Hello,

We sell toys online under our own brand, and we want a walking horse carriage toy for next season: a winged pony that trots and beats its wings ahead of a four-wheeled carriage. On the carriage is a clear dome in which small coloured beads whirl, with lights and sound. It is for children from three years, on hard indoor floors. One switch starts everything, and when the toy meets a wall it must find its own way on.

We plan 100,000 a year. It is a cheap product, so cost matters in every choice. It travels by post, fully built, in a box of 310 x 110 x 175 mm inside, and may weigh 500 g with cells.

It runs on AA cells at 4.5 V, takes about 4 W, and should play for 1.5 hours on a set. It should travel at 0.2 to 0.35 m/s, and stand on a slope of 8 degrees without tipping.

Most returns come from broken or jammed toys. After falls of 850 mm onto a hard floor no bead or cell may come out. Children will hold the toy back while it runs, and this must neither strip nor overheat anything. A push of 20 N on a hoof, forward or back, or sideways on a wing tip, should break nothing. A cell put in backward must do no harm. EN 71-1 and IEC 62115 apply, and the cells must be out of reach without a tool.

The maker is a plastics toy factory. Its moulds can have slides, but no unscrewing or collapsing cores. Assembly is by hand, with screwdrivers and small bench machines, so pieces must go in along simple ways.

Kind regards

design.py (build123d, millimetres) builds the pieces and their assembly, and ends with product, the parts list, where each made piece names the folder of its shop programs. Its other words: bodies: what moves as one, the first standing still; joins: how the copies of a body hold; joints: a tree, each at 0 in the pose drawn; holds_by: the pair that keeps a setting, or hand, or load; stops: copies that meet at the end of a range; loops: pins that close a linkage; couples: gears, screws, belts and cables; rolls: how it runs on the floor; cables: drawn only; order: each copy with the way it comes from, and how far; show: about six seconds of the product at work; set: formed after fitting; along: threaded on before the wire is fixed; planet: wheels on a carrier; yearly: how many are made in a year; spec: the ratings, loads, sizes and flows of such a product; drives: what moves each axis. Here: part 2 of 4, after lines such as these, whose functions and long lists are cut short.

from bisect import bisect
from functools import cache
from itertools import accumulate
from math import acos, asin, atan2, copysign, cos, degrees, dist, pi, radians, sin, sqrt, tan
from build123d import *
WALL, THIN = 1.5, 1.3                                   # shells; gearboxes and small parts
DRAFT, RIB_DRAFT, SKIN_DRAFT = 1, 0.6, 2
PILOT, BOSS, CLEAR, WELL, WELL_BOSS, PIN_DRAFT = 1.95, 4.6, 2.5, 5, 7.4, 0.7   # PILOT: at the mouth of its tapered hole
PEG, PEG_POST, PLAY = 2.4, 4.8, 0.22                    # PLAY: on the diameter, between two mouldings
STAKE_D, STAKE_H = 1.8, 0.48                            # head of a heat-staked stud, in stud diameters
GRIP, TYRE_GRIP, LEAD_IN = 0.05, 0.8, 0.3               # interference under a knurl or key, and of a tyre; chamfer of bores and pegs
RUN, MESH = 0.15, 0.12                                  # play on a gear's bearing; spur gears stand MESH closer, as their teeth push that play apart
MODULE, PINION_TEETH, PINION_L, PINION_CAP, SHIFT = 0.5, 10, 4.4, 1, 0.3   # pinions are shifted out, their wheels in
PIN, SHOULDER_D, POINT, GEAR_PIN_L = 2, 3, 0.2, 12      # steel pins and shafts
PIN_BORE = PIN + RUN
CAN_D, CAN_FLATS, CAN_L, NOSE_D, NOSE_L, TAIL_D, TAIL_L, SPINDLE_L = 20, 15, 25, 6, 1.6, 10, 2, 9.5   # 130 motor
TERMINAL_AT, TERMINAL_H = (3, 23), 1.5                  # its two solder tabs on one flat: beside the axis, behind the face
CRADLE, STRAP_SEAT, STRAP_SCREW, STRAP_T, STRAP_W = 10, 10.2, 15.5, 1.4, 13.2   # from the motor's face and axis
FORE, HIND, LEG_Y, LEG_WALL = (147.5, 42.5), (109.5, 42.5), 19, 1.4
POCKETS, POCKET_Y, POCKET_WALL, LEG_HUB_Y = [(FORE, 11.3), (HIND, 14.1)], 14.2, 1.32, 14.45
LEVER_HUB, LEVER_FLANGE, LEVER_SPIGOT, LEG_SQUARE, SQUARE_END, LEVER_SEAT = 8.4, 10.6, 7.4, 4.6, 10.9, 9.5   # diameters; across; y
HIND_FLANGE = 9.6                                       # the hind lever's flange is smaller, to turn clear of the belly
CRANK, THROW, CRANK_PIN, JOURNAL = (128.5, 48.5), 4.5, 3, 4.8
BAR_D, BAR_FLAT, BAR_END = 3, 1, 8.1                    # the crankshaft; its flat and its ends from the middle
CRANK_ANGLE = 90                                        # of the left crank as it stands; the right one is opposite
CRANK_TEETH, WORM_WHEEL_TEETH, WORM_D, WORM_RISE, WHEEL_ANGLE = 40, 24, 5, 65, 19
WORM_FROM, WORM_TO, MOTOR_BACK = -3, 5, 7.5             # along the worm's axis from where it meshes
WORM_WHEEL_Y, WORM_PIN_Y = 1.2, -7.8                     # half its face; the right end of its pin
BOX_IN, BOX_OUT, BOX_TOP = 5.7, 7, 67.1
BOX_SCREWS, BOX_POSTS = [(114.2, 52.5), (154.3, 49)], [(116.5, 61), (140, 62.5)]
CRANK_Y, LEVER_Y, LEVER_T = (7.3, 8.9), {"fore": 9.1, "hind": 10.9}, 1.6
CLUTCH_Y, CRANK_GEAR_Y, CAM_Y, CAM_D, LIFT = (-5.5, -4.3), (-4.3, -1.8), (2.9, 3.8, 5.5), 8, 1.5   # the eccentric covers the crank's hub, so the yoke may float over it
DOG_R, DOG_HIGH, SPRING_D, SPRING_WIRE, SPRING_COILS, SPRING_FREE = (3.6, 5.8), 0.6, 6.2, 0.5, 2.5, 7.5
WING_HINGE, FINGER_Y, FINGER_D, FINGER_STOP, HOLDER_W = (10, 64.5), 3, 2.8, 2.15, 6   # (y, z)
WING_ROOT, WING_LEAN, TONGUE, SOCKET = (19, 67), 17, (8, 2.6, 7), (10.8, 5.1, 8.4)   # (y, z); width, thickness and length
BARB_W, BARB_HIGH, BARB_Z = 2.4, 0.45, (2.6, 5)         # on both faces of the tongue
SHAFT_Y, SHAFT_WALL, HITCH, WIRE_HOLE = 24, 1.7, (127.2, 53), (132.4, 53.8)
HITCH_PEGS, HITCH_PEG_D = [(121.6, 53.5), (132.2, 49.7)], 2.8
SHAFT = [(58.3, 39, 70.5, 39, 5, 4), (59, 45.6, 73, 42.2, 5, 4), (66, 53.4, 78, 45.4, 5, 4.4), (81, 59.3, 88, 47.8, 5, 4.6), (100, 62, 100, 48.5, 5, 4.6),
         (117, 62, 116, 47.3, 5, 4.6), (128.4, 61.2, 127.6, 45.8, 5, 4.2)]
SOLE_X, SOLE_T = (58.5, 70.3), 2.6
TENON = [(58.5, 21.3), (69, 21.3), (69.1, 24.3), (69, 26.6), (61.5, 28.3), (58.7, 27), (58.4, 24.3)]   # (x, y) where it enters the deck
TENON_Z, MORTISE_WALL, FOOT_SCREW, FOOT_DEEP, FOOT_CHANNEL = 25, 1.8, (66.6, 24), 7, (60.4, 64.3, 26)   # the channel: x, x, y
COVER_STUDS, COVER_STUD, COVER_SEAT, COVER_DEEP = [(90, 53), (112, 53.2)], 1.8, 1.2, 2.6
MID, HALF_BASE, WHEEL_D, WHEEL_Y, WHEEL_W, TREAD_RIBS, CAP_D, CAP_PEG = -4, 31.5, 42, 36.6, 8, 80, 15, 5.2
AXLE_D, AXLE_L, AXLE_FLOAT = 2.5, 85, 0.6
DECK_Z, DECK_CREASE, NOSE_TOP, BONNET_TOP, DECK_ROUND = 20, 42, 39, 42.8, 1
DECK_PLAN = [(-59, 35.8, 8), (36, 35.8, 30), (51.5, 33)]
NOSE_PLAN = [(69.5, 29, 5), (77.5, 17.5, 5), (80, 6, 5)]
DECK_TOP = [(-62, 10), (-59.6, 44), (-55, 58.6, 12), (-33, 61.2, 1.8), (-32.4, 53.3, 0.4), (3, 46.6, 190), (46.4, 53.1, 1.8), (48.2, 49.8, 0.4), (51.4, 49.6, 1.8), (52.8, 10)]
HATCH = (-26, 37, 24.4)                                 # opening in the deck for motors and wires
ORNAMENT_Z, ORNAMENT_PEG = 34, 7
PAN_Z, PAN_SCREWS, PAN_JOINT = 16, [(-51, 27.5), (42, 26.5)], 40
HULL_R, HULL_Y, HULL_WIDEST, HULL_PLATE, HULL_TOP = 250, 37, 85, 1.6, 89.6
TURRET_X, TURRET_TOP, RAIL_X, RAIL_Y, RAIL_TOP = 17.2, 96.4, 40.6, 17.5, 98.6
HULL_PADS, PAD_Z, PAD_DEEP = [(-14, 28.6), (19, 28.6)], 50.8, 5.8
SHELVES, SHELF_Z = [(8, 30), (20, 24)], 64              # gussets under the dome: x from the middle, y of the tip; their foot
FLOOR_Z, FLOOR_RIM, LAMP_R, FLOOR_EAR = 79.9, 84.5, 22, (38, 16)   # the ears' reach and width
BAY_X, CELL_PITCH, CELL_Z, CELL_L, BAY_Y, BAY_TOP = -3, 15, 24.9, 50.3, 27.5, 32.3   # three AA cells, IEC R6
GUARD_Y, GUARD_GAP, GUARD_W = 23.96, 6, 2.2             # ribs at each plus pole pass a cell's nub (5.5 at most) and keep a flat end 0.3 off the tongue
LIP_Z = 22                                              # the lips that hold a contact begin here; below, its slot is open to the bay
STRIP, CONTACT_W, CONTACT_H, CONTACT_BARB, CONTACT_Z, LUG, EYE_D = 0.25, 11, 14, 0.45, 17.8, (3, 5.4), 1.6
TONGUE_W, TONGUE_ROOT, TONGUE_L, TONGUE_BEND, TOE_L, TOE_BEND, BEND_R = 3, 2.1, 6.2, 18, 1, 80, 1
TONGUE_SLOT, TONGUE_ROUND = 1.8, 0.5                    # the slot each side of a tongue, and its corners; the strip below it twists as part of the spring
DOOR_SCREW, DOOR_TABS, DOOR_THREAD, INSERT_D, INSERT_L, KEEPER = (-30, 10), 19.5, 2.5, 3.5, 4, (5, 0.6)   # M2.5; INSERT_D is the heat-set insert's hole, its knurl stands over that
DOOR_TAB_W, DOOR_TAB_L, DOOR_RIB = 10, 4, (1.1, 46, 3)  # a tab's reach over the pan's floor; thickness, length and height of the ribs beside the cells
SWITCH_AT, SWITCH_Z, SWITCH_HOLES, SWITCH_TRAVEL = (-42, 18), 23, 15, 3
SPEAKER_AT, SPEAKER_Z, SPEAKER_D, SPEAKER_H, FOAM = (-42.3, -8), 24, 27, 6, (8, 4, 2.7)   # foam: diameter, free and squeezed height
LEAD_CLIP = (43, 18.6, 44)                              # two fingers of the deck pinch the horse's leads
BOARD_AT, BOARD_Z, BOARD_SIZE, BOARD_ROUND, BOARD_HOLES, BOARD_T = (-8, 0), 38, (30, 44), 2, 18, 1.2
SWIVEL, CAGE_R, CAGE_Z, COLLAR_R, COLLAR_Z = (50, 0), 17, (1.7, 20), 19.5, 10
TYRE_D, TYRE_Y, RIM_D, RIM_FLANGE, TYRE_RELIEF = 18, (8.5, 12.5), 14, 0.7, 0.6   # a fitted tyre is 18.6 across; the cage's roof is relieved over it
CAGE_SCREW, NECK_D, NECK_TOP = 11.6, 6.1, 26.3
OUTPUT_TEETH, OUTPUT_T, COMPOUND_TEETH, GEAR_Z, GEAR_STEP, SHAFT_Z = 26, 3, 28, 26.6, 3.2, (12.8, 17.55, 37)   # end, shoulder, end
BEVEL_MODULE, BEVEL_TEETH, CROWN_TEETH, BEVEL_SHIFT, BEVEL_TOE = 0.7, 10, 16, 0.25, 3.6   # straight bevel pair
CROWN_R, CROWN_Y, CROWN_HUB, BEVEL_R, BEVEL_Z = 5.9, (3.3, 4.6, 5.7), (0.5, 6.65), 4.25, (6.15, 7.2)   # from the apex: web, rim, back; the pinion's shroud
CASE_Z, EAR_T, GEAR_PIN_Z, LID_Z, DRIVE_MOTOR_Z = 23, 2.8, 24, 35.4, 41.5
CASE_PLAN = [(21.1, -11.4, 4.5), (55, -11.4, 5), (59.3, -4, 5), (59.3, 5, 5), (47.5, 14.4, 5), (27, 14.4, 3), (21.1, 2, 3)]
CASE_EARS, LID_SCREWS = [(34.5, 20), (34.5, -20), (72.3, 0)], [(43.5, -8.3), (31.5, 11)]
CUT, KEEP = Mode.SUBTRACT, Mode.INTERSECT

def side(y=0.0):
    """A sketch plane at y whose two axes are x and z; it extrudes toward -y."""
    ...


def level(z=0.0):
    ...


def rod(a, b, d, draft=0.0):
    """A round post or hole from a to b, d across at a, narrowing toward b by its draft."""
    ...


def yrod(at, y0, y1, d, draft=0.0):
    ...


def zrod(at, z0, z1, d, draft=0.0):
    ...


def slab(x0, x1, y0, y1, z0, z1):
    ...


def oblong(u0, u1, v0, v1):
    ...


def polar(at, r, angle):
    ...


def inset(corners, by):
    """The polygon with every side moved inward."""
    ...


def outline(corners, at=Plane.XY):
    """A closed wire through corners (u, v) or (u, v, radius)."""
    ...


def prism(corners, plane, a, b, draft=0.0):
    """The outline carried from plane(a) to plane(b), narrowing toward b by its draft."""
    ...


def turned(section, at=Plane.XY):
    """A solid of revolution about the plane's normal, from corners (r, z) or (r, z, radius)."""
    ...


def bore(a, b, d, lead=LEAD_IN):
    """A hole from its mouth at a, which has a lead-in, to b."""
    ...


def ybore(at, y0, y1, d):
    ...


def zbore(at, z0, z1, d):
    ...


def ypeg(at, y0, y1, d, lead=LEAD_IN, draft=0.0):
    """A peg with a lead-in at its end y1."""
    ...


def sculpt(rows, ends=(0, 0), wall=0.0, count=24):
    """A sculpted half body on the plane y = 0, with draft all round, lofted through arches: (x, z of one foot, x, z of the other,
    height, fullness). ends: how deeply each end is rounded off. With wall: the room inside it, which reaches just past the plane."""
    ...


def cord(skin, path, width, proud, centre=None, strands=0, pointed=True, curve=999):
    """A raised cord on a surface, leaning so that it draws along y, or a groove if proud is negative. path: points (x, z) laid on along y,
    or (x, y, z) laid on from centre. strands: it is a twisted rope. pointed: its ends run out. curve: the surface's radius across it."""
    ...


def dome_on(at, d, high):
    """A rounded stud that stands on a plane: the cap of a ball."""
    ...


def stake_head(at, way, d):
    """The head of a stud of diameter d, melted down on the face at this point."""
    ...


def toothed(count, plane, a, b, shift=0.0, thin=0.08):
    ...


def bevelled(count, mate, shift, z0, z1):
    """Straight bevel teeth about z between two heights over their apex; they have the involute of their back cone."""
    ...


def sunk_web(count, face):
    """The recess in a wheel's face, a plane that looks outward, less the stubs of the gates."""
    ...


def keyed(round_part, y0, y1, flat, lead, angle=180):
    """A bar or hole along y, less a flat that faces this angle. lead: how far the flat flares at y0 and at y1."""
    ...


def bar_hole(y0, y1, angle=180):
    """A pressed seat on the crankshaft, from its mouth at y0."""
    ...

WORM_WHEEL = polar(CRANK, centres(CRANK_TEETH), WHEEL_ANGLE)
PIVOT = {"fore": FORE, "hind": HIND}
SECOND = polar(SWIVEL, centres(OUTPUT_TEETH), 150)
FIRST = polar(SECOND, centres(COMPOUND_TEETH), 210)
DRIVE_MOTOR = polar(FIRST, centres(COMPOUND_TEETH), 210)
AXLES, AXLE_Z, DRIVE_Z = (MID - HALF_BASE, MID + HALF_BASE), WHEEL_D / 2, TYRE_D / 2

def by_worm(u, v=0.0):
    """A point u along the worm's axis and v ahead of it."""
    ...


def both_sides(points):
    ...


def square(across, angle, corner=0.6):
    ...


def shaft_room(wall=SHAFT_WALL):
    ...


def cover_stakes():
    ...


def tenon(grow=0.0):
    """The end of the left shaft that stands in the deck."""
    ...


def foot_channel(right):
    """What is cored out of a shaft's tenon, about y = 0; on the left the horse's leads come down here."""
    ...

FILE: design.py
def shaft(right):
    """A shaft: a channel that is open toward the horse, built on y = 0. Its tenon takes the horse's moment; the screw only draws it down."""
    skin, (x, y) = sculpt(SHAFT, (0, 9), count=30), FOOT_SCREW
    with BuildPart() as room:
        add(shaft_room())
        add(prism(oblong(50, 80, 30, NOSE_TOP + SOLE_T), side, 6, -1, RIB_DRAFT), mode=CUT)
        add(yrod(HITCH, 6, 0, WELL_BOSS + 0.2, DRAFT), mode=CUT)
        add([yrod(at, 6, 0, HITCH_PEG_D + 2.4, DRAFT) for at in HITCH_PEGS], mode=CUT)
        add([yrod(at, 6, COVER_DEEP, 3.4, DRAFT) for at in COVER_STUDS if not right], mode=CUT)
    with BuildPart() as piece:
        add(skin)
        add(cord(skin, [(76, 52.6), (81, 56), (86.5, 54.6), (92, 52.2), (99, 53.4), (105, 57), (111, 57.8), (117, 56)], 1.9, 0.5))
        add(cord(skin, [(85, 51.4), (89, 55.4), (94, 57.6), (100, 56.6), (104, 53), (108, 52.4)], 1.7, 0.4))
        add(cord(skin, [(71.6, 47.4), (73.6, 50.6), (78, 52.6), (81.6, 51.4), (80.6, 49), (77.6, 49)], 1.5, 0.45))
        add(cord(skin, [(99, 51), (104, 50.6), (108.6, 50.8), (109.8, 52.6), (109.4, 54.6)], 1.2, 0.35))
        add(room.part, mode=CUT)
        add(prism(oblong(*SOLE_X, NOSE_TOP, NOSE_TOP + SOLE_T - 0.1), side, 0.3, TENON[0][1] - SHAFT_Y - 0.6, RIB_DRAFT))   # sole
        add(Pos(0, -SHAFT_Y) * tenon())
        add(foot_channel(right), mode=CUT)
        add(zrod((x, y - SHAFT_Y), TENON_Z - 1, TENON_Z + FOOT_DEEP, PILOT), mode=CUT)
        add(yrod(HITCH, 6, WALL, WELL + 0.5, DRAFT), mode=CUT)
        add(yrod(HITCH, -1, 2, CLEAR), mode=CUT)
        add([yrod(at, -1, 2.3, HITCH_PEG_D + PLAY) for at in HITCH_PEGS], mode=CUT)
        add(yrod(HITCH_PEGS[0], 0, 6, 2.3), mode=CUT)
        if right:
            mirror(about=Plane.XZ, mode=Mode.REPLACE)
        else:
            add([yrod(at, COVER_DEEP + 0.3, COVER_SEAT, COVER_STUD) for at in COVER_STUDS])
            add([stake_head(*stake) for stake in cover_stakes()])
    return piece.part


def make_shaft_left():
    return shaft(False)


def make_shaft_right():
    return shaft(True)


def make_wire_cover():
    """Shuts the horse's leads into the left shaft."""
    with BuildPart() as cover:
        add(sculpt(SHAFT, (0, 9), SHAFT_WALL + 0.35, 30))
        add(prism(oblong(55, 118.2, NOSE_TOP + SOLE_T + 0.3, 66), side, 0.1, 1.2), mode=KEEP)
        add([yrod(at, 0.1, COVER_DEEP, STAKE_D * COVER_STUD + 2.4) for at in COVER_STUDS])
        add([yrod(at, -1, COVER_SEAT, STAKE_D * COVER_STUD + 0.4) for at in COVER_STUDS], mode=CUT)
        add([yrod(at, -1, 3, COVER_STUD + PLAY) for at in COVER_STUDS], mode=CUT)
    return cover.part


# ---------------------------------------------------------------- leg gearbox
def box_outline():
    half, end = CAN_FLATS / 2 + 0.15 + THIN, MOTOR_BACK + CAN_L + 0.15 + THIN
    return [(104, 37, 5.4), (119, 36.1, 6), (151, 36.1, 6), (*by_worm(-1, half), 6), (*by_worm(end, half), 1.6), (*by_worm(end, -half), 1.6),
            (*by_worm(16, -half), 2), (113.5, BOX_TOP, 4), (104, 47, 4)]


def worm_rod(u0, u1, d):
    (xa, za), (xb, zb) = by_worm(u0), by_worm(u1)
    return rod((xa, 0, za), (xb, 0, zb), d)


def by_motor(u0, u1, half):
    return [by_worm(u0, -half), by_worm(u0, half), by_worm(u1, half), by_worm(u1, -half)]


def terminal_notch():
    """Room for the motor's solder tabs and their leads, in the wall under the horse's throat."""
    u = MOTOR_BACK + TERMINAL_AT[1]
    return prism([by_worm(u - 2.2, 5), by_worm(u - 2.2, 12), by_worm(u + 2.05, 12), by_worm(u + 2.05, 5)], side, -1, TERMINAL_AT[0] + 1.8, RIB_DRAFT)


def wing_pin_way(reach=8):
    (y, z), x = WING_HINGE, CRANK[0]
    return rod((x - 6, y, z), (x + reach, y, z), PIN_BORE)


def leg_box(right):
    x, (hinge_y, hinge_z) = CRANK[0], WING_HINGE
    with BuildPart() as box:
        add(prism(box_outline(), side, 0, BOX_OUT, RIB_DRAFT))
        add(prism(inset(box_outline(), THIN), side, 0, BOX_IN, RIB_DRAFT), mode=CUT)
        add(prism(by_motor(MOTOR_BACK - 1.3, MOTOR_BACK - 0.05, 4.4), side, BOX_IN + 0.5, 0, RIB_DRAFT))     # cradle for the motor's nose
        add([yrod(at, BOX_IN + 0.5, 0, BOSS + 0.15, RIB_DRAFT) for at in BOX_SCREWS])
        add(yrod(WORM_WHEEL, BOX_IN + 0.5, 4.7 if right else 1.4, PIN + 2.4, DRAFT))
        if right:
            add(yrod(WORM_WHEEL, BOX_OUT - 0.5, 1 - WORM_PIN_Y, PIN + 2.4, DRAFT))
        for s in (1, -1):                                # ears for the wing holder's pin
            u = x + s * (HOLDER_W / 2 + 1.2)
            add(prism(oblong(u - 1, u + 1, hinge_z - 2.6, hinge_z + 2.4), side, BOX_OUT - 0.5, hinge_y + 2.3, RIB_DRAFT))
            if not right:                                # guides of the yoke
                u = x + s * (CAM_D / 2 + LIFT + 2.45)
                add(prism(oblong(u - 0.6, u + 0.6, CRANK[1] - 7, CRANK[1] + 7), side, BOX_IN + 0.5, CAM_Y[1]))
        add(wing_pin_way(), mode=CUT)
        add(prism(oblong(x - 3.15, x + 3.15, BOX_TOP - 3, BOX_TOP + 3), side, -1, BOX_IN, RIB_DRAFT), mode=CUT)   # the yoke's head
        add(slab(x - 2, x + 2, 0, BOX_OUT + 1, hinge_z - FINGER_STOP, BOX_TOP + 3), mode=CUT)      # its sill stops a wing that is pushed in
        add(prism(by_motor(MOTOR_BACK - 0.1, MOTOR_BACK + CAN_L + 0.1, CAN_FLATS / 2 + 0.1), side, 0, BOX_OUT + 1), mode=CUT)
        add(worm_rod(MOTOR_BACK - 3, MOTOR_BACK, NOSE_D + 0.12), mode=CUT)
        add(worm_rod(MOTOR_BACK + CAN_L, MOTOR_BACK + CAN_L + 4, TAIL_D + 0.12), mode=CUT)
        add(terminal_notch(), mode=CUT)
        add(ybore(CRANK, BOX_OUT, 4, JOURNAL + RUN), mode=CUT)
        add([yrod(at, 4, 8, PEG + PLAY) for at in BOX_POSTS], mode=CUT)
        add([ybore(at, BOX_OUT, BOX_IN, LEVER_SPIGOT + PLAY) for at in (FORE, HIND)], mode=CUT)
        add(ybore(WORM_WHEEL, 4.7 if right else 1.4, -WORM_PIN_Y if right else BOX_IN, PIN - GRIP if right else PIN_BORE), mode=CUT)      # blind, so the pin is shut in
        add([yrod(at, 0, BOX_OUT, CLEAR + 0.1 if right else PILOT, PIN_DRAFT) for at in BOX_SCREWS], mode=CUT)
        if right:
            mirror(about=Plane.XZ, mode=Mode.REPLACE)
    return box.part


def make_leg_box_left():
    return leg_box(False)


def make_leg_box_right():
    return leg_box(True)


def make_worm():
    """One start, right-handed, along z."""
    lead, r = pi * MODULE, WORM_D / 2
    gap = lambda at: lead / 4 + 0.06 + (at - r) * tan(radians(20))
    inner, outer = r - 1.25 * MODULE, r + 1.1 * MODULE
    section = Face(outline([(inner, -gap(inner)), (outer, -gap(outer)), (outer, gap(outer)), (inner, gap(inner))], Plane.XZ))
    groove = Solid.sweep(section, Wire([Edge.make_helix(lead, lead, r)]), is_frenet=True)
    with BuildPart() as worm:
        add(Solid.make_cylinder(r + MODULE, WORM_TO - WORM_FROM, Plane((0, 0, WORM_FROM), x_dir=(0, 1, 0), z_dir=(0, 0, 1))))
        for turn in range(-3, 4):
            add(Pos(0, 0, turn * lead) * groove, mode=CUT)
        add(zbore((0, 0), WORM_TO, MOTOR_BACK - SPINDLE_L, PIN - GRIP), mode=CUT)      # the spindle bottoms in it
    return worm.part


def make_worm_wheel():
    with BuildPart() as wheel:
        add(toothed(WORM_WHEEL_TEETH, side, -WORM_WHEEL_Y, WORM_WHEEL_Y, thin=0.14))
        add(toothed(PINION_TEETH, side, -4.5, -WORM_WHEEL_Y, SHIFT))
        add(sunk_web(WORM_WHEEL_TEETH, Plane((0, WORM_WHEEL_Y, 0), x_dir=(1, 0, 0), z_dir=(0, 1, 0))), mode=CUT)
        add(yrod((0, 0), -5, 3, PIN_BORE), mode=CUT)
    return wheel.part


def dogs(grow=0.0):
    """The clutch's four ridges."""
    y, half = CLUTCH_Y[1], DOG_HIGH + 0.3 + grow
    ridge = prism([(y - 0.1, -half - 0.1), (y + DOG_HIGH + grow, -0.3), (y + DOG_HIGH + grow, 0.3), (y - 0.1, half + 0.1)],
                  Plane.YZ.offset, DOG_R[0] - 4 * grow, DOG_R[1] + 4 * grow)
    return [ridge.rotate(Axis.Y, a) for a in range(0, 360, 90)]


def make_clutch():
    """Keyed to the crankshaft; the crank gear runs on its sleeve and is sprung onto its ridges."""
    with BuildPart() as clutch:
        add(yrod((0, 0), *CLUTCH_Y, 2 * DOG_R[1] + 1))
        add(ypeg((0, 0), CLUTCH_Y[1], CAM_Y[0], JOURNAL, 0.2, 0.55))
        add(dogs())
        add(bar_hole(CLUTCH_Y[0], CAM_Y[0]), mode=CUT)
    return clutch.part


def make_crank_gear():
    with BuildPart() as gear:
        add(toothed(CRANK_TEETH, side, *CRANK_GEAR_Y, -SHIFT))
        add(dogs(0.02), mode=CUT)
        add(sunk_web(CRANK_TEETH, Plane((0, CRANK_GEAR_Y[1], 0), x_dir=(1, 0, 0), z_dir=(0, 1, 0))), mode=CUT)
        add(yrod((0, 0), -6, 0, JOURNAL + RUN - 0.03), mode=CUT)
    return gear.part


def make_clutch_spring():
    with BuildPart() as spring:
        with BuildSketch():
            Circle(SPRING_D / 2)
            Circle(SPRING_D / 2 - SPRING_WIRE, mode=CUT)
        extrude(amount=CAM_Y[0] - CRANK_GEAR_Y[1])
    return spring.part


def make_eccentric():
    with BuildPart() as cam:
        add(yrod((0, 0), CAM_Y[0], CAM_Y[1], CAM_D + 2 * LIFT + 1))
        add(yrod((LIFT, 0), CAM_Y[1], CAM_Y[2], CAM_D))
        add(bar_hole(CAM_Y[0], CAM_Y[2]), mode=CUT)
    return cam.part


def make_crankshaft():
    """Its one flat sets the cranks opposite each other. It bottoms in the right crank; clutch, eccentric and left crank each butt on the piece before."""
    with BuildPart() as bar:
        add(keyed(Pos(0, -BAR_END) * Rot(-90, 0, 0) * wire_shaft(BAR_D, 2 * BAR_END), -BAR_END, BAR_END, BAR_FLAT, (0, 0)))
    return bar.part


def make_yoke():
    """Rides on the eccentric; the window in its head takes both wing holders' fingers."""
    half, high, head = CAM_D / 2 + LIFT + 0.22, (CAM_D + PLAY) / 2, WING_HINGE[1] - CRANK[1]
    with BuildPart() as yoke:
        with BuildSketch(side(CAM_Y[2])):
            RectangleRounded(2 * half + 3, 2 * high + 3.6, 1.5)
            Rectangle(5.6, head, align=(Align.CENTER, Align.MIN))
            RectangleRounded(2 * half, 2 * high, 1, mode=CUT)
        extrude(amount=CAM_Y[2] - CAM_Y[1] - 0.1)
        add(prism([(u, v, 0.8) for u, v in oblong(-2.95, 2.95, head - 2.9, head + 2.9)], side, CAM_Y[2], -CAM_Y[2], 0.55))      # guided by both walls
        add(prism(oblong(-1.8, 1.8, head - FINGER_D / 2 - 0.2, head + FINGER_D / 2 + 0.2), side, -CAM_Y[2] - 0.1, CAM_Y[2] + 0.1, 0.55), mode=CUT)
    return yoke.part


def make_crank():
    with BuildPart() as crank:
        with BuildSketch(side(CRANK_Y[1])):
            Circle(THROW + 1.8)
        extrude(amount=CRANK_Y[1] - CRANK_Y[0])
        add(yrod((0, 0), CRANK_Y[0], CAM_Y[2], JOURNAL))
        add(ypeg((THROW, 0), CRANK_Y[1], LEVER_Y["hind"] + LEVER_T + 0.2, CRANK_PIN, 0.5))
        add(bar_hole(CAM_Y[2], BAR_END, 180 - CRANK_ANGLE), mode=CUT)
    return crank.part


def lever(kind):
    """Screwed to the leg's square, with the horse's wall between its flange and the leg. Its hub runs in that wall and its spigot in
    the gearbox; its slot lies along +x and takes the crank pin."""
    reach, flange = dist(PIVOT[kind], CRANK), POCKET_Y - POCKET_WALL - 0.2
    with BuildPart() as piece:
        with BuildSketch(side(LEVER_Y[kind] + LEVER_T)):
            SlotCenterPoint(((reach + THROW + 0.4) / 2, 0), (0, 0), CRANK_PIN + 4.6)
            SlotCenterPoint((reach, 0), (reach + THROW + 0.4, 0), CRANK_PIN + PLAY, mode=CUT)
        extrude(amount=LEVER_T)
        add(ypeg((0, 0), LEVER_Y[kind], BOX_IN - 0.4, LEVER_SPIGOT + 0.06, 0.4, 0.55))
        add(yrod((0, 0), LEVER_Y[kind], flange, HIND_FLANGE if kind == "hind" else LEVER_FLANGE, RIB_DRAFT))
        add(ypeg((0, 0), flange, LEG_HUB_Y, LEVER_HUB, 0.2))
        add(prism(square(LEG_SQUARE + 0.15, 0), side, LEG_HUB_Y, SQUARE_END, RIB_DRAFT), mode=CUT)
        add(yrod((0, 0), BOX_IN - 0.4, LEVER_SEAT, WELL, RIB_DRAFT), mode=CUT)
        add(yrod((0, 0), 0, LEG_Y, CLEAR), mode=CUT)
    return piece.part


def make_fore_lever():
    return lever("fore")


def make_hind_lever():
    return lever("hind")


def make_wing_holder():
    """Rocks about x on its pin, its origin on the hinge: a finger reaches in to the yoke, a barbed tongue stands out into the wing."""
    root, up = (WING_ROOT[0] - WING_HINGE[0], WING_ROOT[1] - WING_HINGE[1]), 90 - WING_LEAN
    on = lambda long, across: polar(polar(root, long, up), across, up - 90)
    both_faces = lambda edge: [on(u, s * v) for s in (1, -1) for u, v in edge[::s]]
    wide, thick, long = TONGUE
    finger = [(FINGER_Y - WING_HINGE[0], 0.9), (BOX_IN - WING_HINGE[0], 1), (-1.2, 1.7)]
    with BuildPart() as holder:
        with BuildSketch(Plane.YZ):
            Circle(2.3)
            Polygon((0, -1.5), on(-2.8, 1.3), on(0, 1.9), on(0, -1.9), (5.5, 1.7), (0, 1.7), align=None)
        extrude(amount=HOLDER_W / 2, both=True)
        for way in (1, -1):
            add(prism(both_faces([(-0.6, thick / 2), (long - 0.6, thick / 2), (long, thick / 2 - 0.4)]), Plane.YZ.offset, 0, way * wide / 2, 0.55))
        add(prism(both_faces([(BARB_Z[0], thick / 2 + BARB_HIGH), (BARB_Z[0] + 0.4, thick / 2 + BARB_HIGH), (BARB_Z[1], thick / 2 - 0.05)]), Plane.YZ.offset, -BARB_W / 2, BARB_W / 2))
        with BuildSketch(Plane.YZ):
            with Locations((FINGER_Y - WING_HINGE[0], 0)):
                Circle(FINGER_D / 2)
            Polygon(*both_sides(finger)[::-1], align=None)
        extrude(amount=1.5, both=True)
        add([bore((s * HOLDER_W / 2, 0, 0), (0, 0, 0), PIN - GRIP) for s in (1, -1)], mode=CUT)
    return holder.part


# ---------------------------------------------------------------- bump-and-go drive
def cradle_plan(at):
    x, y = CAN_FLATS / 2 + THIN + 0.4, CAN_D / 2 + THIN + 0.4
    return [(at[0] + u, at[1] + v, 6.4) for u, v in oblong(-x, x, -y, y)]


def cradle_room(at, floor, mouth):
    """The pocket of a motor, with six ribs that grip its can."""
    flat, rib = CAN_FLATS / 2, 0.6 - GRIP / 2
    ribs = [(s * (flat + rib), t * 4) for s in (1, -1) for t in (1, -1)] + [(0, t * (CAN_D / 2 + rib)) for t in (1, -1)]
    room = zrod((0, 0), mouth, floor, CAN_D + 0.7, DRAFT) & prism(oblong(-flat - 0.35, flat + 0.35, -20, 20), level, mouth, floor, DRAFT)
    return Pos(*at) * room.cut(*(zrod(spot, mouth + copysign(0.5, floor - mouth), floor, 1.2) for spot in ribs))


def strap_room():
    return prism(oblong(-STRAP_W, STRAP_W, -CAN_D / 2 - 0.55, CAN_D / 2 + 0.55), level, -STRAP_SEAT, -CAN_L - 0.05, DRAFT)


def make_motor_strap():
    """Holds a motor in its cradle; drawn about the motor's face."""
    half = CAN_D / 2 + 0.55 + STRAP_T
    with BuildPart() as strap:
        with BuildSketch(level(-STRAP_SEAT)):
            SlotCenterToCenter(2 * STRAP_SCREW, 6, rotation=90)
            with Locations((0, STRAP_SCREW), (0, -STRAP_SCREW)):
                Circle(CLEAR / 2, mode=CUT)
        extrude(amount=-STRAP_T)
        add(prism(oblong(-STRAP_W / 2, STRAP_W / 2, -half, half), level, -STRAP_SEAT, -CAN_L - 0.05 - STRAP_T, DRAFT))
        add(strap_room(), mode=CUT)
        add(zrod((0, 0), -CAN_L, -CAN_L - TAIL_L, TAIL_D + 0.3), mode=CUT)
    return strap.part


def cage_body(z0, z1, wall=0.0):
    """The cage's outside, or with wall its room, between two heights: round, with a notch for each wheel, and narrowing from z0 to z1."""
    x, y = TYRE_D / 2 + 0.7, TYRE_Y[0] - 0.4
    r = CAGE_R - wall - (CAGE_Z[1] - WALL - max(z0, z1)) * tan(radians(RIB_DRAFT)) * (wall == 0)
    notches = [prism(oblong(-x - wall, x + wall, s * (y - wall), s * 30), level, z1 + copysign(0.1, z1 - z0), z0 - copysign(0.1, z1 - z0), RIB_DRAFT) for s in (1, -1)]
    return zrod((0, 0), z0, z1, 2 * r, RIB_DRAFT).cut(*notches)


def tyre_reliefs():
    under = CAGE_Z[1] - WALL
    return [prism(oblong(-6, 6, s * (TYRE_Y[0] + 0.2), s * (TYRE_Y[1] + 1.5)), level, under - 0.1, under + TYRE_RELIEF, 30) for s in (1, -1)]


def make_cage():
    under = CAGE_Z[1] - WALL
    with BuildPart() as cage:
        add(zrod((0, 0), under, CAGE_Z[1], 2 * CAGE_R + 0.2))
        add(cage_body(under, DRIVE_Z))
        add(cage_body(DRIVE_Z, under, THIN + 0.1), mode=CUT)
        add(zrod((0, 0), CAGE_Z[1], NECK_TOP, NECK_D, 0.55))
        add(zrod((0, 0), under, SHAFT_Z[1] + 0.05, NECK_D))      # takes the bevel pinion's thrust
        add(tyre_reliefs(), mode=CUT)
        add([zrod((s * CAGE_SCREW, 0), under, DRIVE_Z, BOSS + 0.2, RIB_DRAFT) for s in (1, -1)])
        add([zrod((s * CAGE_SCREW, 0), DRIVE_Z, under, PILOT, PIN_DRAFT) for s in (1, -1)], mode=CUT)
        add(zbore((0, 0), SHAFT_Z[1] + 0.05, NECK_TOP, SHOULDER_D + RUN), mode=CUT)
        add(yrod((0, DRIVE_Z), -12, 12, PIN_BORE), mode=CUT)
    return cage.part


def make_cage_cover():
    with BuildPart() as cover:
        add(cage_body(DRIVE_Z, CAGE_Z[0]))
        add(cage_body(DRIVE_Z, CAGE_Z[0] + 1, THIN + 0.1), mode=CUT)
        for s in (1, -1):
            x, half = s * (CAGE_SCREW - WELL_BOSS / 2 - 0.15), WELL_BOSS / 2 + 0.15
            add(prism([(x, -half, 3.6), (s * (CAGE_R - 1.2), -half), (s * (CAGE_R - 1.2), half), (x, half, 3.6)], level, CAGE_Z[0] + 0.5, DRIVE_Z, RIB_DRAFT))
        add([zrod((s * CAGE_SCREW, 0), CAGE_Z[0], DRIVE_Z - 1.5, WELL + 0.1, RIB_DRAFT) for s in (1, -1)], mode=CUT)
        add([zrod((s * CAGE_SCREW, 0), 0, 10, CLEAR) for s in (1, -1)], mode=CUT)
        add(yrod((0, DRIVE_Z), -12, 12, PIN_BORE), mode=CUT)
    return cover.part


def make_crown_gear():
    """A bevel wheel about y, its apex at the origin. It is pressed up to the axle's collar, and its hub bears on the cage's wall."""
    web, rim, back = CROWN_Y
    with BuildPart() as gear:
        add(bevelled(CROWN_TEETH, BEVEL_TEETH, -BEVEL_SHIFT, 1.5, rim + 0.1), rotation=(-90, 0, 0))
        add(yrod((0, 0), 0, back, 2 * CROWN_R), mode=KEEP)
        add(yrod((0, 0), 0, web, 2 * BEVEL_TOE, DRAFT), mode=CUT)
        add(yrod((0, 0), rim, back, 2 * CROWN_R))
        add(yrod((0, 0), back, CROWN_HUB[1], 4.4))
        add(yrod((0, 0), web, CROWN_HUB[0], 4.4, DRAFT))
        add(ybore((0, 0), *CROWN_HUB, PIN - GRIP), mode=CUT)
    return gear.part


def make_bevel_pinion():
    """About z, its apex at the origin, with a shroud behind its teeth. It is pressed up to the swivel shaft's shoulder."""
    top = SHAFT_Z[1] - DRIVE_Z
    with BuildPart() as pinion:
        add(bevelled(BEVEL_TEETH, CROWN_TEETH, BEVEL_SHIFT, BEVEL_TOE, BEVEL_Z[0] + 0.1))
        add(zrod((0, 0), 0, top, 2 * BEVEL_R), mode=KEEP)
        add(zrod((0, 0), *BEVEL_Z, 2 * BEVEL_R))
        add(zrod((0, 0), BEVEL_Z[1], top, SHOULDER_D + 2))
        add(zbore((0, 0), top, 0, PIN - GRIP), mode=CUT)
    return pinion.part


def make_drive_wheel():
    """The tyre lies between two flanges, and the axle bottoms in the hub."""
    wide, rim, edge = TYRE_Y[1] - TYRE_Y[0], RIM_D / 2, RIM_D / 2 + RIM_FLANGE
    with BuildPart() as wheel:
        add(turned([(0, -0.2), (2.3, -0.2), (2.3, 0), (edge, 0), (edge, 0.97), (rim, 1), (rim, wide), (edge, wide + 0.03), (edge, wide + 0.6), (edge - 0.4, wide + 1),
                    (rim - 1.2, wide + 1), (rim - 1.25, 1.3), (2.35, 1.3), (2.3, wide + 1), (0, wide + 1)]))
        add(zbore((0, 0), -0.2, wide, PIN - GRIP), mode=CUT)
    return wheel.part


def make_tyre():
    wide = TYRE_Y[1] - TYRE_Y[0]
    with BuildPart() as tyre:
        add(turned([((RIM_D - TYRE_GRIP) / 2, 1), (TYRE_D / 2, 1, 0.5), (TYRE_D / 2, wide, 0.5), ((RIM_D - TYRE_GRIP) / 2, wide)]))
    return tyre.part


def wire_shaft(d, long):
    """Cut from steel wire and knurled where wheels and gears are pressed on."""
    with BuildPart() as piece:
        Cylinder(d / 2, long, align=(Align.CENTER, Align.CENTER, Align.MIN))
        chamfer(piece.edges().filter_by(GeomType.CIRCLE), POINT)
    return piece.part


def shouldered(long, z0, z1):
    """Corners (r, z) of a headed shaft that is thicker between two places."""
    r, big = PIN / 2, SHOULDER_D / 2
    return [(0, 0), (r - POINT, 0), (r, POINT), (r, z0), (big, z0), (big, z1), (r, z1), (r, long - POINT), (r - POINT, long), (0, long)]


def drive_axle_section():
    return shouldered(2 * TYRE_Y[1], TYRE_Y[1] - CROWN_HUB[0], TYRE_Y[1] + CROWN_HUB[0])


def swivel_shaft_section():
    low, shoulder, high = SHAFT_Z
    return shouldered(high - low, shoulder - low, GEAR_Z - low)


def make_drive_axle():
    with BuildPart() as axle:
        add(turned(drive_axle_section()))
    return axle.part


def make_swivel_shaft():
    with BuildPart() as piece:
        add(turned(swivel_shaft_section()))
    return piece.part


def make_axle():
    return wire_shaft(AXLE_D, AXLE_L)


def make_pinion():
    """The spindle's end bottoms in it, at z = 0."""
    with BuildPart() as pinion:
        add(toothed(PINION_TEETH, level, -PINION_CAP, PINION_L, SHIFT))
        add(zbore((0, 0), PINION_L, 0, PIN - GRIP), mode=CUT)
    return pinion.part


def make_compound_gear():
    with BuildPart() as gear:
        add(toothed(PINION_TEETH, level, 0, GEAR_STEP + 0.2, SHIFT))
        add(toothed(COMPOUND_TEETH, level, GEAR_STEP + 0.2, GEAR_STEP + 2.2, -SHIFT, 0.05))
        add(sunk_web(COMPOUND_TEETH, level(GEAR_STEP + 2.2)), mode=CUT)
        add(zrod((0, 0), -1, 6, PIN_BORE), mode=CUT)
    return gear.part


def make_output_gear():
    with BuildPart() as gear:
        add(toothed(OUTPUT_TEETH, level, 0, OUTPUT_T, -SHIFT))
        add(sunk_web(OUTPUT_TEETH, level(OUTPUT_T)), mode=CUT)
        add(zbore((0, 0), 0, OUTPUT_T, PIN - GRIP), mode=CUT)
    return gear.part

def make_drive_case():
    floor = CASE_Z + THIN + 0.1
    with BuildPart() as case:
        add(prism(CASE_PLAN, level, CASE_Z, LID_Z, RIB_DRAFT))
        with BuildSketch(level(CASE_Z)):
            for x, y in CASE_EARS:
                SlotCenterPoint(((x + SWIVEL[0]) / 2, 0) if y == 0 else (x, y * 0.7), (x, y), 7)
        extrude(amount=EAR_T)
        add(prism(inset(CASE_PLAN, THIN + 0.1), level, LID_Z, floor, RIB_DRAFT), mode=CUT)
        add(zrod(SWIVEL, CASE_Z, CAGE_Z[1] + 1.6, 10))
        add(zrod(SWIVEL, floor - 0.5, NECK_TOP - 0.1, NECK_D + 3))
        add(zrod(SECOND, floor - 0.5, GEAR_Z - 0.2, 3.9))
        add(zrod(FIRST, floor - 0.5, GEAR_Z + GEAR_STEP - 0.2, 4.1, RIB_DRAFT))
        add([zrod(at, floor - 0.5, LID_Z, BOSS + 0.1, RIB_DRAFT) for at in LID_SCREWS])
        add([zrod(at, LID_Z, floor + 1, PILOT, PIN_DRAFT) for at in LID_SCREWS], mode=CUT)
        add([zbore(at, GEAR_Z + up - 0.2, GEAR_PIN_Z, PIN - GRIP) for at, up in ((FIRST, GEAR_STEP), (SECOND, 0))], mode=CUT)      # the lid shuts the pins in
        add(zrod(SWIVEL, CAGE_Z[1] + 1.5, NECK_TOP, NECK_D + RUN - 0.03, 0.55), mode=CUT)
        add([zrod(at, CASE_Z, CASE_Z + EAR_T, CLEAR) for at in CASE_EARS], mode=CUT)
    return case.part


def under_cradle():
    """The room of the motor's pinion."""
    x, y = DRIVE_MOTOR
    return prism([(u, v, 4.8) for u, v in oblong(x - CAN_FLATS / 2, FIRST[0] - 1.9, y - CAN_D / 2, y + CAN_D / 2)], level, LID_Z, DRIVE_MOTOR_Z - 1.5, DRAFT)


def strap_screws():
    return [(DRIVE_MOTOR[0], DRIVE_MOTOR[1] + s * STRAP_SCREW) for s in (1, -1)]


def make_drive_lid():
    top, seat = LID_Z + THIN + 0.1, DRIVE_MOTOR_Z + STRAP_SEAT
    with BuildPart() as lid:
        add(prism(inset(CASE_PLAN, 0.13), level, LID_Z, top))
        add(prism(cradle_plan(DRIVE_MOTOR), level, LID_Z, DRIVE_MOTOR_Z + CRADLE, PIN_DRAFT))
        add(prism(oblong(DRIVE_MOTOR[0] - 1.2, DRIVE_MOTOR[0] + 1.2, *(y for _, y in strap_screws())), level, LID_Z, DRIVE_MOTOR_Z + CRADLE, PIN_DRAFT))
        add([zrod(at, LID_Z, seat, BOSS + 0.3, RIB_DRAFT) for at in strap_screws()])
        add([zrod(at, seat, seat - 11, PILOT, PIN_DRAFT) for at in strap_screws()], mode=CUT)
        add(cradle_room(DRIVE_MOTOR, DRIVE_MOTOR_Z, DRIVE_MOTOR_Z + CRADLE), mode=CUT)
        add(under_cradle(), mode=CUT)
        add(zrod(DRIVE_MOTOR, LID_Z, DRIVE_MOTOR_Z + 1, NOSE_D + 0.12), mode=CUT)
        add(zbore(SWIVEL, LID_Z, top, PIN_BORE), mode=CUT)      # the swivel shaft's upper bearing
        add(zrod(SECOND, LID_Z, GEAR_Z + GEAR_STEP + 2.4, 3.8))
        add([zrod(at, GEAR_Z + GEAR_STEP + 2.4, GEAR_PIN_Z + GEAR_PIN_L + 0.15, PIN + 0.2, PIN_DRAFT) for at in (FIRST, SECOND)], mode=CUT)      # the pins locate the lid
        add([zrod(at, LID_Z - 1, top + 1, CLEAR) for at in LID_SCREWS], mode=CUT)
    return lid.part


# ---------------------------------------------------------------- carriage
def deck_body(wall=0.0):
    """The deck's outside, whose upper edges are rounded, or with wall its room."""
    main = inset(both_sides(DECK_PLAN), wall)
    nose = inset(both_sides([(40, 33, 0.5), (51.5, 32.9, 0.5), *NOSE_PLAN]), wall)
    bonnet = inset(both_sides([(45, 15), (76.4, 15, 4), (79, 5.6, 5)]), wall)
    with BuildPart() as body:
        add(prism(main, level, DECK_Z, DECK_CREASE, DRAFT))
        add(prism(inset(main, (DECK_CREASE - DECK_Z) * tan(radians(DRAFT))), level, DECK_CREASE, 63, 4.5))
        add(prism(inset(DECK_TOP, wall), side, -40, 40), mode=KEEP)
        if not wall:
            fillet([edge for edge in body.edges() if edge.bounding_box().min.Z > DECK_CREASE + 1 and abs(edge.center().Y) > 30], DECK_ROUND)
        for block in (prism(nose, level, DECK_Z, NOSE_TOP - wall, DRAFT), prism(bonnet, level, NOSE_TOP - wall - 1, BONNET_TOP - wall, 3)):
            rim = [edge for edge in block.edges().group_by(Axis.Z)[-1] if edge.center().X > 52]
            add(block if wall else block.fillet(DECK_ROUND, rim))
    return body.part


def ornament_pegs():
    return [(MID + s * ORNAMENT_PEG, ORNAMENT_Z) for s in (1, -1)]


def axle_notches():
    """The front axle floats, so that the swivel takes the weight."""
    half = (AXLE_D + PLAY) / 2
    return [prism([(x - half, DECK_Z - 1), (x + half, DECK_Z - 1), (x + half, top, AXLE_D / 2), (x - half, top, AXLE_D / 2)], side, s * 31, s * 40)
            for x, top in zip(AXLES, (AXLE_Z + half, AXLE_Z + half + AXLE_FLOAT)) for s in (1, -1)]


def mortise_block():
    """The socket of the left shaft's tenon, tied into the nose's wall."""
    (x0, y0), (x1, _), wall = TENON[0], TENON[1], MORTISE_WALL + 0.1
    plan = [(x0 - wall, y0 - wall), (x1 + wall, y0 - wall), (x1 + wall, 33), (x0 + 2, 33), (x0 + 1.4, 29.4), (x0 - wall, 28.2)]
    return prism(plan, level, NOSE_TOP, TENON_Z - MORTISE_WALL, RIB_DRAFT)


def plug_way():
    """The hole in the left socket's floor, through which the horse's plug drops."""
    return prism(inset([TENON[0], (FOOT_CHANNEL[1], TENON[0][1]), (FOOT_CHANNEL[1], 27.6), *TENON[4:6]], 0.1), level, TENON_Z + 0.5, TENON_Z - 3)


def make_deck():
    x, y, z = LEAD_CLIP
    with BuildPart() as room:
        add(deck_body(WALL))
        add([zrod(at, 64, PAN_JOINT, BOSS + 0.5, RIB_DRAFT) for at in both_sides(PAN_SCREWS)], mode=CUT)
        add([zrod(at, 54, PAD_Z - 2.8, 6.4) for at in both_sides(HULL_PADS)], mode=CUT)
        add([mortise_block(), mortise_block().mirror(Plane.XZ)], mode=CUT)
        add([prism(oblong(x - 2, x + 2, y + s * 0.28, y + s * 2.1), level, 54, z, 0.55) for s in (1, -1)], mode=CUT)
        add(zrod(SPEAKER_AT, 64, SPEAKER_Z + SPEAKER_H + FOAM[2], 4.4, RIB_DRAFT), mode=CUT)      # squeezes the speaker's foam by a third
    with BuildPart() as deck:
        add(deck_body())
        add([zrod(at, PAD_Z - 2, PAD_Z, 5.6) for at in both_sides(HULL_PADS)])
        add(room.part, mode=CUT)
        add(prism([(u, v, 4) for u, v in oblong(HATCH[0], HATCH[1], -HATCH[2], HATCH[2])], level, 45, 56), mode=CUT)
        add([zrod(at, PAN_JOINT, PAN_JOINT + 10, PILOT, PIN_DRAFT) for at in both_sides(PAN_SCREWS)], mode=CUT)
        add([zrod(at, 45, 54, CLEAR) for at in both_sides(HULL_PADS)], mode=CUT)
        add([tenon(PLAY / 2), tenon(PLAY / 2).mirror(Plane.XZ)], mode=CUT)
        add([zrod(at, TENON_Z - 3, TENON_Z + 1, CLEAR) for at in both_sides([FOOT_SCREW])], mode=CUT)
        add(plug_way(), mode=CUT)
        add([yrod(at, -40, 40, PEG + PLAY) for at in ornament_pegs()], mode=CUT)
        add(axle_notches(), mode=CUT)
    return deck.part


def pan_plan():
    return inset(both_sides([*DECK_PLAN[:2], (*DECK_PLAN[2], 20), *NOSE_PLAN]), 0.3)


def bay_plan(grow=0.0):
    return inset(oblong(BAY_X - 1.5 * CELL_PITCH, BAY_X + 1.5 * CELL_PITCH, -BAY_Y, BAY_Y), -grow)


def door_plan(play=0.0):
    (x0, y0), _, (x1, y1), _ = bay_plan(-play)
    x, y = DOOR_SCREW
    return [(x0, y0), (x1, y0), (x1, y1), (x0, y1), (x0, y + 3.4 - play), (x - 3.2 + play, y + 3.4 - play, 2), (x - 3.2 + play, y - 3.4 + play, 2), (x0, y - 3.4 + play)]


def tab_pocket(s):
    """A shaft in the bay's front wall; a tab of the door lies on its floor."""
    front, half = BAY_X + 1.5 * CELL_PITCH, DOOR_TAB_W / 2 + 0.3
    return oblong(front - 0.2, front + DOOR_TAB_L + 0.4, s * DOOR_TABS - half, s * DOOR_TABS + half)


def contact_seats():
    """(x, side, width) of each contact: the cells lie head to tail."""
    return [(BAY_X - CELL_PITCH, 1, CONTACT_W), (BAY_X + CELL_PITCH / 2, 1, CONTACT_W + CELL_PITCH),
            (BAY_X + CELL_PITCH, -1, CONTACT_W), (BAY_X - CELL_PITCH / 2, -1, CONTACT_W + CELL_PITCH)]


def cell_ways():
    """(x, side of the plus pole) of each cell."""
    return [(BAY_X + k * CELL_PITCH, s) for k, s in ((-1, 1), (0, -1), (1, 1))]


def board_holes():
    return [(BOARD_AT[0], BOARD_AT[1] + s * BOARD_HOLES) for s in (1, -1)]


def switch_holes():
    return [(SWITCH_AT[0], SWITCH_AT[1] + s * SWITCH_HOLES / 2) for s in (1, -1)]


def make_pan():
    floor, roof = PAN_Z + WALL, BAY_TOP + 1.5
    with BuildPart() as pan:
        add(prism(pan_plan(), level, DECK_Z, PAN_Z, 8))
        add(prism(inset(pan_plan(), WALL), level, DECK_Z, floor, 8), mode=CUT)
        add(zrod(SWIVEL, PAN_Z, COLLAR_Z, 2 * COLLAR_R + 0.2, DRAFT))
        add(zrod(SWIVEL, COLLAR_Z, floor + 0.1, 2 * COLLAR_R - 2 * WALL, DRAFT), mode=CUT)
        add(prism(bay_plan(1.5), level, floor, roof, RIB_DRAFT))
        add([prism(inset(tab_pocket(s), -1.6), level, floor, roof, RIB_DRAFT) for s in (1, -1)])
        add([zrod(at, floor, PAN_JOINT, WELL_BOSS + 0.5, RIB_DRAFT) for at in both_sides(PAN_SCREWS)])
        add([zrod(at, floor, CASE_Z, BOSS + 0.2, DRAFT) for at in CASE_EARS])
        add([zrod(at, roof, BOARD_Z, BOSS + 0.2, DRAFT) for at in board_holes()])
        add([zrod(at, floor, SWITCH_Z, BOSS + 0.1, DRAFT) for at in switch_holes()])
        add(prism(oblong(DOOR_SCREW[0] - 4, BAY_X - 1.5 * CELL_PITCH - 1, DOOR_SCREW[1] - 4.4, DOOR_SCREW[1] + 4.4), level, floor, floor + 1.4))
        add(zrod(DOOR_SCREW, floor, floor + 7, 2 * INSERT_D, DRAFT))
        add(zrod(SPEAKER_AT, floor, SPEAKER_Z + 2.4, SPEAKER_D + 2.6, DRAFT))
        add(prism(oblong(SPEAKER_AT[0] + 12, BAY_X - 1.5 * CELL_PITCH - 1, SPEAKER_AT[1] - 5.6, SPEAKER_AT[1] + 5.6), level, floor, SPEAKER_Z + 2.4, DRAFT))
        add(zrod(SPEAKER_AT, SPEAKER_Z, floor, SPEAKER_D - 1.6, DRAFT), mode=CUT)
        add(zrod(SPEAKER_AT, SPEAKER_Z + 3, SPEAKER_Z, SPEAKER_D + 0.3, DRAFT), mode=CUT)
        add(prism(oblong(AXLES[0] - 1.9, AXLES[0] + 1.9, -26, 10), level, SPEAKER_Z + 3, AXLE_Z - 2, RIB_DRAFT), mode=CUT)
        for x in AXLES:
            add(yrod((x, AXLE_Z), -40, 40, AXLE_D + PLAY), mode=CUT)
        for k in range(-2, 3):                           # sound slots
            with BuildSketch(level(PAN_Z)):
                with Locations((SPEAKER_AT[0] + 3.6 * k, SPEAKER_AT[1])):
                    SlotOverall(20 - 2 * k * k, 1.5, rotation=90)
            extrude(amount=WALL, mode=CUT)
        add(prism(bay_plan(), level, floor, BAY_TOP, RIB_DRAFT), mode=CUT)
        add(prism(door_plan(), level, PAN_Z, floor), mode=CUT)
        for x, s in cell_ways():                         # a cell that is put in backward meets these ribs, and no contact
            for edge in (1, -1):
                rib = oblong(x + edge * GUARD_GAP / 2, x + edge * (GUARD_GAP / 2 + GUARD_W), s * GUARD_Y, s * (BAY_Y + 0.5))
                ramp = prism([(s * (GUARD_Y - 1), CELL_Z - 2), (s * (GUARD_Y - 1), floor), (s * (GUARD_Y + 2), floor)], Plane.YZ.offset, x - 7, x + 7)
                add(prism(rib, level, BAY_TOP + 0.5, floor + 1.4, 0.55) - ramp)
        for x, s, wide in contact_seats():               # each contact slides in behind two lips
            for edge in (1, -1):
                u = x + edge * (wide / 2 + 0.2)
                add(prism(oblong(u - edge * 1.3, u + edge * 2.1, s * (BAY_Y - 1.9), s * (BAY_Y + 0.5)), level, BAY_TOP + 0.5, floor + 0.2, 0.55))
            add(prism(oblong(x - wide / 2 - 0.25, x + wide / 2 + 0.25, s * (BAY_Y + 0.02), s * (BAY_Y - 0.85)), level, floor, CONTACT_Z + CONTACT_H + 0.1, RIB_DRAFT), mode=CUT)
            add(prism(oblong(x - wide / 2 - 0.25, x + wide / 2 + 0.25, s * (BAY_Y - 0.5), s * (BAY_Y - 2)), level, floor, LIP_Z, RIB_DRAFT), mode=CUT)
            if wide == CONTACT_W:
                add(slab(x - LUG[0] / 2 - 0.3, x + LUG[0] / 2 + 0.3, s * (BAY_Y - 0.15), s * (BAY_Y - 1.3), BAY_TOP - 1, roof + 1), mode=CUT)
        add([prism(tab_pocket(s), level, floor, roof, -RIB_DRAFT) for s in (1, -1)], mode=CUT)
        add([zrod(at, PAN_Z, PAN_JOINT - 1.8, WELL + 0.45, RIB_DRAFT) for at in both_sides(PAN_SCREWS)], mode=CUT)
        add([zrod(at, PAN_Z, PAN_JOINT, CLEAR) for at in both_sides(PAN_SCREWS)], mode=CUT)
        add([zrod(at, CASE_Z, PAN_Z + 1, PILOT, PIN_DRAFT) for at in CASE_EARS], mode=CUT)
        add([zrod(at, BOARD_Z, BAY_TOP, PILOT, PIN_DRAFT) for at in board_holes()], mode=CUT)
        add([zrod(at, SWITCH_Z, PAN_Z + 1, PILOT, PIN_DRAFT) for at in switch_holes()], mode=CUT)
        add(zrod(DOOR_SCREW, floor, floor + KEEPER[1], KEEPER[0] + 0.4), mode=CUT)
        add(zrod(DOOR_SCREW, floor, floor + KEEPER[1] + INSERT_L + 1.2, INSERT_D), mode=CUT)
        add(slab(SWITCH_AT[0] - 2, SWITCH_AT[0] + 2, SWITCH_AT[1] - 3.6, SWITCH_AT[1] + 3.6, PAN_Z, floor), mode=CUT)
    return pan.part


def make_door():
    """Two tabs hook over the pan's floor, and a captive screw holds the other edge."""
    floor, front, plan, (thick, long, high) = PAN_Z + WALL, BAY_X + 1.5 * CELL_PITCH, door_plan(0.25), DOOR_RIB
    with BuildPart() as door:
        add(prism(plan, level, PAN_Z, floor))
        add([slab(front - 2.2, front + DOOR_TAB_L, s * DOOR_TABS - DOOR_TAB_W / 2, s * DOOR_TABS + DOOR_TAB_W / 2, floor, floor + 1.2) for s in (1, -1)])
        for x in (plan[0][0] + thick / 2, BAY_X - CELL_PITCH / 2, BAY_X + CELL_PITCH / 2):      # ribs along the rear edge and between the cells
            add(prism(oblong(x - thick / 2, x + thick / 2, -long / 2, long / 2), level, floor, floor + high, RIB_DRAFT))
        add(zrod(DOOR_SCREW, PAN_Z, floor, DOOR_THREAD + 0.4), mode=CUT)
    return door.part


def bend_length(angle):
    return radians(angle) * (BEND_R + STRIP / 2)


def tongue_end():
    return TONGUE_ROOT + bend_length(TONGUE_BEND) + TONGUE_L + bend_length(TOE_BEND) + TOE_L


def tongue_window(x):
    """The slot that frees a contact's tongue, in the flat."""
    inner, outer, foot, high = TONGUE_W / 2, TONGUE_W / 2 + TONGUE_SLOT, (TONGUE_ROOT - TONGUE_ROUND, TONGUE_ROUND), tongue_end()
    return [(x - outer, *foot), (x - inner, *foot), (x - inner, high), (x + inner, high), (x + inner, *foot), (x + outer, *foot), (x + outer, high + 0.6), (x - outer, high + 0.6)]


def contact_flat(cells):
    half = CONTACT_W / 2 + (cells - 1) * CELL_PITCH / 2
    edge = [(half, 0, 0.5), (half, 2), (half + CONTACT_BARB, 2.3), (half, 4.4), (half, CONTACT_H, 0.5)]      # a barb bites into each end of the slot
    edge += [(LUG[0] / 2, CONTACT_H), (LUG[0] / 2, CONTACT_H + LUG[1], 0.8)] * (cells == 1)
    eye = (0, CONTACT_H + LUG[1] - 1.5) if cells == 1 else (0, CONTACT_H / 2)
    return [(s * x, *rest) for s in (1, -1) for x, *rest in edge[::s]], eye, [(k - (cells - 1) / 2) * CELL_PITCH for k in range(cells)]


def contact(cells):
    """Spring strip with a tongue for each cell, drawn 0.1 into its pole. A tongue presses with 1 N on a cell of 49.5 and up to 3.4 N on the
    longest; its toe meets the bay's wall before it can take a set."""
    edge, eye, tongues = contact_flat(cells)
    root, down = (TONGUE_ROOT, STRIP + BEND_R), TONGUE_BEND - TOE_BEND
    knee = polar(polar(root, 2 * BEND_R + STRIP, TONGUE_BEND - 90), TONGUE_L, TONGUE_BEND)
    faces = [([polar(root, BEND_R + u, a - 90) for a in (0, TONGUE_BEND / 2, TONGUE_BEND)],
              [polar(knee, BEND_R + STRIP - u, a + 90) for a in (TONGUE_BEND, (TONGUE_BEND + down) / 2, down)]) for u in (0, STRIP)]
    with BuildPart() as piece:
        add(prism(edge, level, 0, STRIP))
        add(zrod(eye, 0, STRIP, EYE_D), mode=CUT)
        for x in tongues:
            add(prism(tongue_window(x), level, 0, STRIP), mode=CUT)
            add(slab(x - TONGUE_W / 2, x + TONGUE_W / 2, TONGUE_ROOT, tongue_end(), 0, STRIP), mode=CUT)
            with BuildSketch(Plane.YZ.offset(x)):
                with BuildLine():
                    for first, second in faces:
                        ThreePointArc(*first)
                        Line(first[2], second[0])
                        ThreePointArc(*second)
                    heels = [second[2] for _, second in faces]
                    Polyline(heels[0], *(polar(heel, TOE_L, down) for heel in heels), heels[1])
                    Line(*(first[0] for first, _ in faces))
                make_face()
            extrude(amount=TONGUE_W / 2, both=True)
    return piece.part


def make_end_contact():
    return contact(1)


def make_bridge_contact():
    return contact(2)


def make_wheel():
    """About z, its inner edge on z = 0."""
    r, tread = WHEEL_D / 2, 5
    ribs = [polar((0, 0), r - deep, 360 * (k + part) / TREAD_RIBS) for k in range(TREAD_RIBS) for part, deep in ((-0.25, 0), (0.25, 0), (0.5, 0.35))]
    with BuildPart() as wheel:
        add(turned([(0, -0.5), (2.7, -0.5), (2.8, WHEEL_W - WALL), (r - 2.2, WHEEL_W - WALL, 1.6), (r - 2, 0), (r - 0.6, 0), (r - 0.6, tread - 0.5), (r - 0.3, tread - 0.4),
                    (r - 0.45, WHEEL_W, 3.2), (0, WHEEL_W)]))
        add(Solid.make_loft([outline(ribs), outline([(x * 0.997, y * 0.997) for x, y in ribs], level(tread))], ruled=True) - zrod((0, 0), -1, 6, 2 * r - 2.4))
        add(zbore((0, 0), -0.5, AXLE_L / 2 - WHEEL_Y, AXLE_D - GRIP), mode=CUT)
        add([zrod((s * CAP_PEG, 0), 5, 9, PEG + PLAY) for s in (1, -1)], mode=CUT)
    return wheel.part


def back_stakes(apart):
    """Two studs on the back of a piece, staked behind a wall."""
    return [((s * apart, 0, -WALL), (0, 0, -1), PEG) for s in (1, -1)]


def make_hub_cap():
    """A flower of five petals round a button."""
    with BuildPart() as cap:
        with BuildSketch():
            with PolarLocations(CAP_D / 2 - 3.6, 5, 18):
                Circle(3.7)
            Circle(3)
        extrude(amount=1)
        for k in range(5):
            add(dome_on(Plane((*polar((0, 0), CAP_D / 2 - 3.5, 18 + 72 * k), 1)), 6.4, 1.2 + 0.04 * k))
        add(dome_on(level(1), 5.6, 2.2))
        add(turned([(2.4, 0.9), (3.6, 0.9), (3.55, 2.6, 0.5), (2.45, 2.6, 0.5)]))
        add([zrod((s * CAP_PEG, 0), 0, -WALL, PEG) for s in (1, -1)])
        add([stake_head(*stake) for stake in back_stakes(CAP_PEG)])
    return cap.part


def make_ornament():
    """A spray of blossoms; its back lies on z = 0."""
    blossoms = [(0, -1.6, 8.2), (-6.4, -3.6, 4.6), (6.4, -3.6, 4.6), (-10.4, 2.6, 4.6), (10.4, 2.6, 4.6), (-4.4, 3.6, 4.4), (4.4, 3.6, 4.4)]
    with BuildPart() as ornament:
        with BuildSketch():
            for x, y, r in blossoms:
                with Locations((x, y)):
                    Circle(r)
        extrude(amount=1.2)
        for x, y, r in blossoms[1:]:
            add(dome_on(Plane((x, y, 1.2)), 5.6, 1))
        for k in range(5):
            add(dome_on(Plane((*polar((0, -3.6), 2.5, 90 + 72 * k), 1.2)), 2.6, 0.8))
        add(dome_on(Plane((0, -3.6, 1.2)), 2.2, 0.8))
        add([zrod((s * ORNAMENT_PEG, 0), 0, -WALL, PEG) for s in (1, -1)])
        add([stake_head(*stake) for stake in back_stakes(ORNAMENT_PEG)])
    return ornament.part


def hull_ball(inward=0.0):
    """The sides of the body are a piece of this sphere."""
    return Solid.make_sphere(HULL_R - inward, Plane((MID, HULL_Y - HULL_R, HULL_WIDEST), x_dir=(0, -1, 0), z_dir=(0, 0, 1)))


def hull_y(x, z):
    return HULL_Y - HULL_R + sqrt(HULL_R ** 2 - (x - MID) ** 2 - (z - HULL_WIDEST) ** 2)


def both_ends(points):
    return [(MID + s * x, *rest) for s in (1, -1) for x, *rest in points[::s]]


def plinths(top=HULL_TOP + 1):
    """The low steps on which the seat rails stand."""
    lean = HULL_Y * tan(radians(RIB_DRAFT))
    step = lambda s, narrow, high: oblong(MID + s * (RAIL_X - 3.6 + narrow), MID + s * (RAIL_X + 4.4 - narrow), HULL_TOP - 1, high)
    return [Solid.make_loft([outline(step(s, lean, top), side(0)), outline(step(s, 0, top - lean), side(HULL_Y))], ruled=True) for s in (1, -1)]


def shelf(x, tip):
    """A gusset that carries the chamber floor's rim down into the body's side."""
    root, end = oblong(x - 0.7, x + 0.7, SHELF_Z, FLOOR_RIM + 0.08), oblong(x - 0.57, x + 0.57, FLOOR_RIM - 4, FLOOR_RIM - 0.05)
    return Solid.make_loft([outline(root, side(HULL_Y)), outline(end, side(tip))], ruled=True)
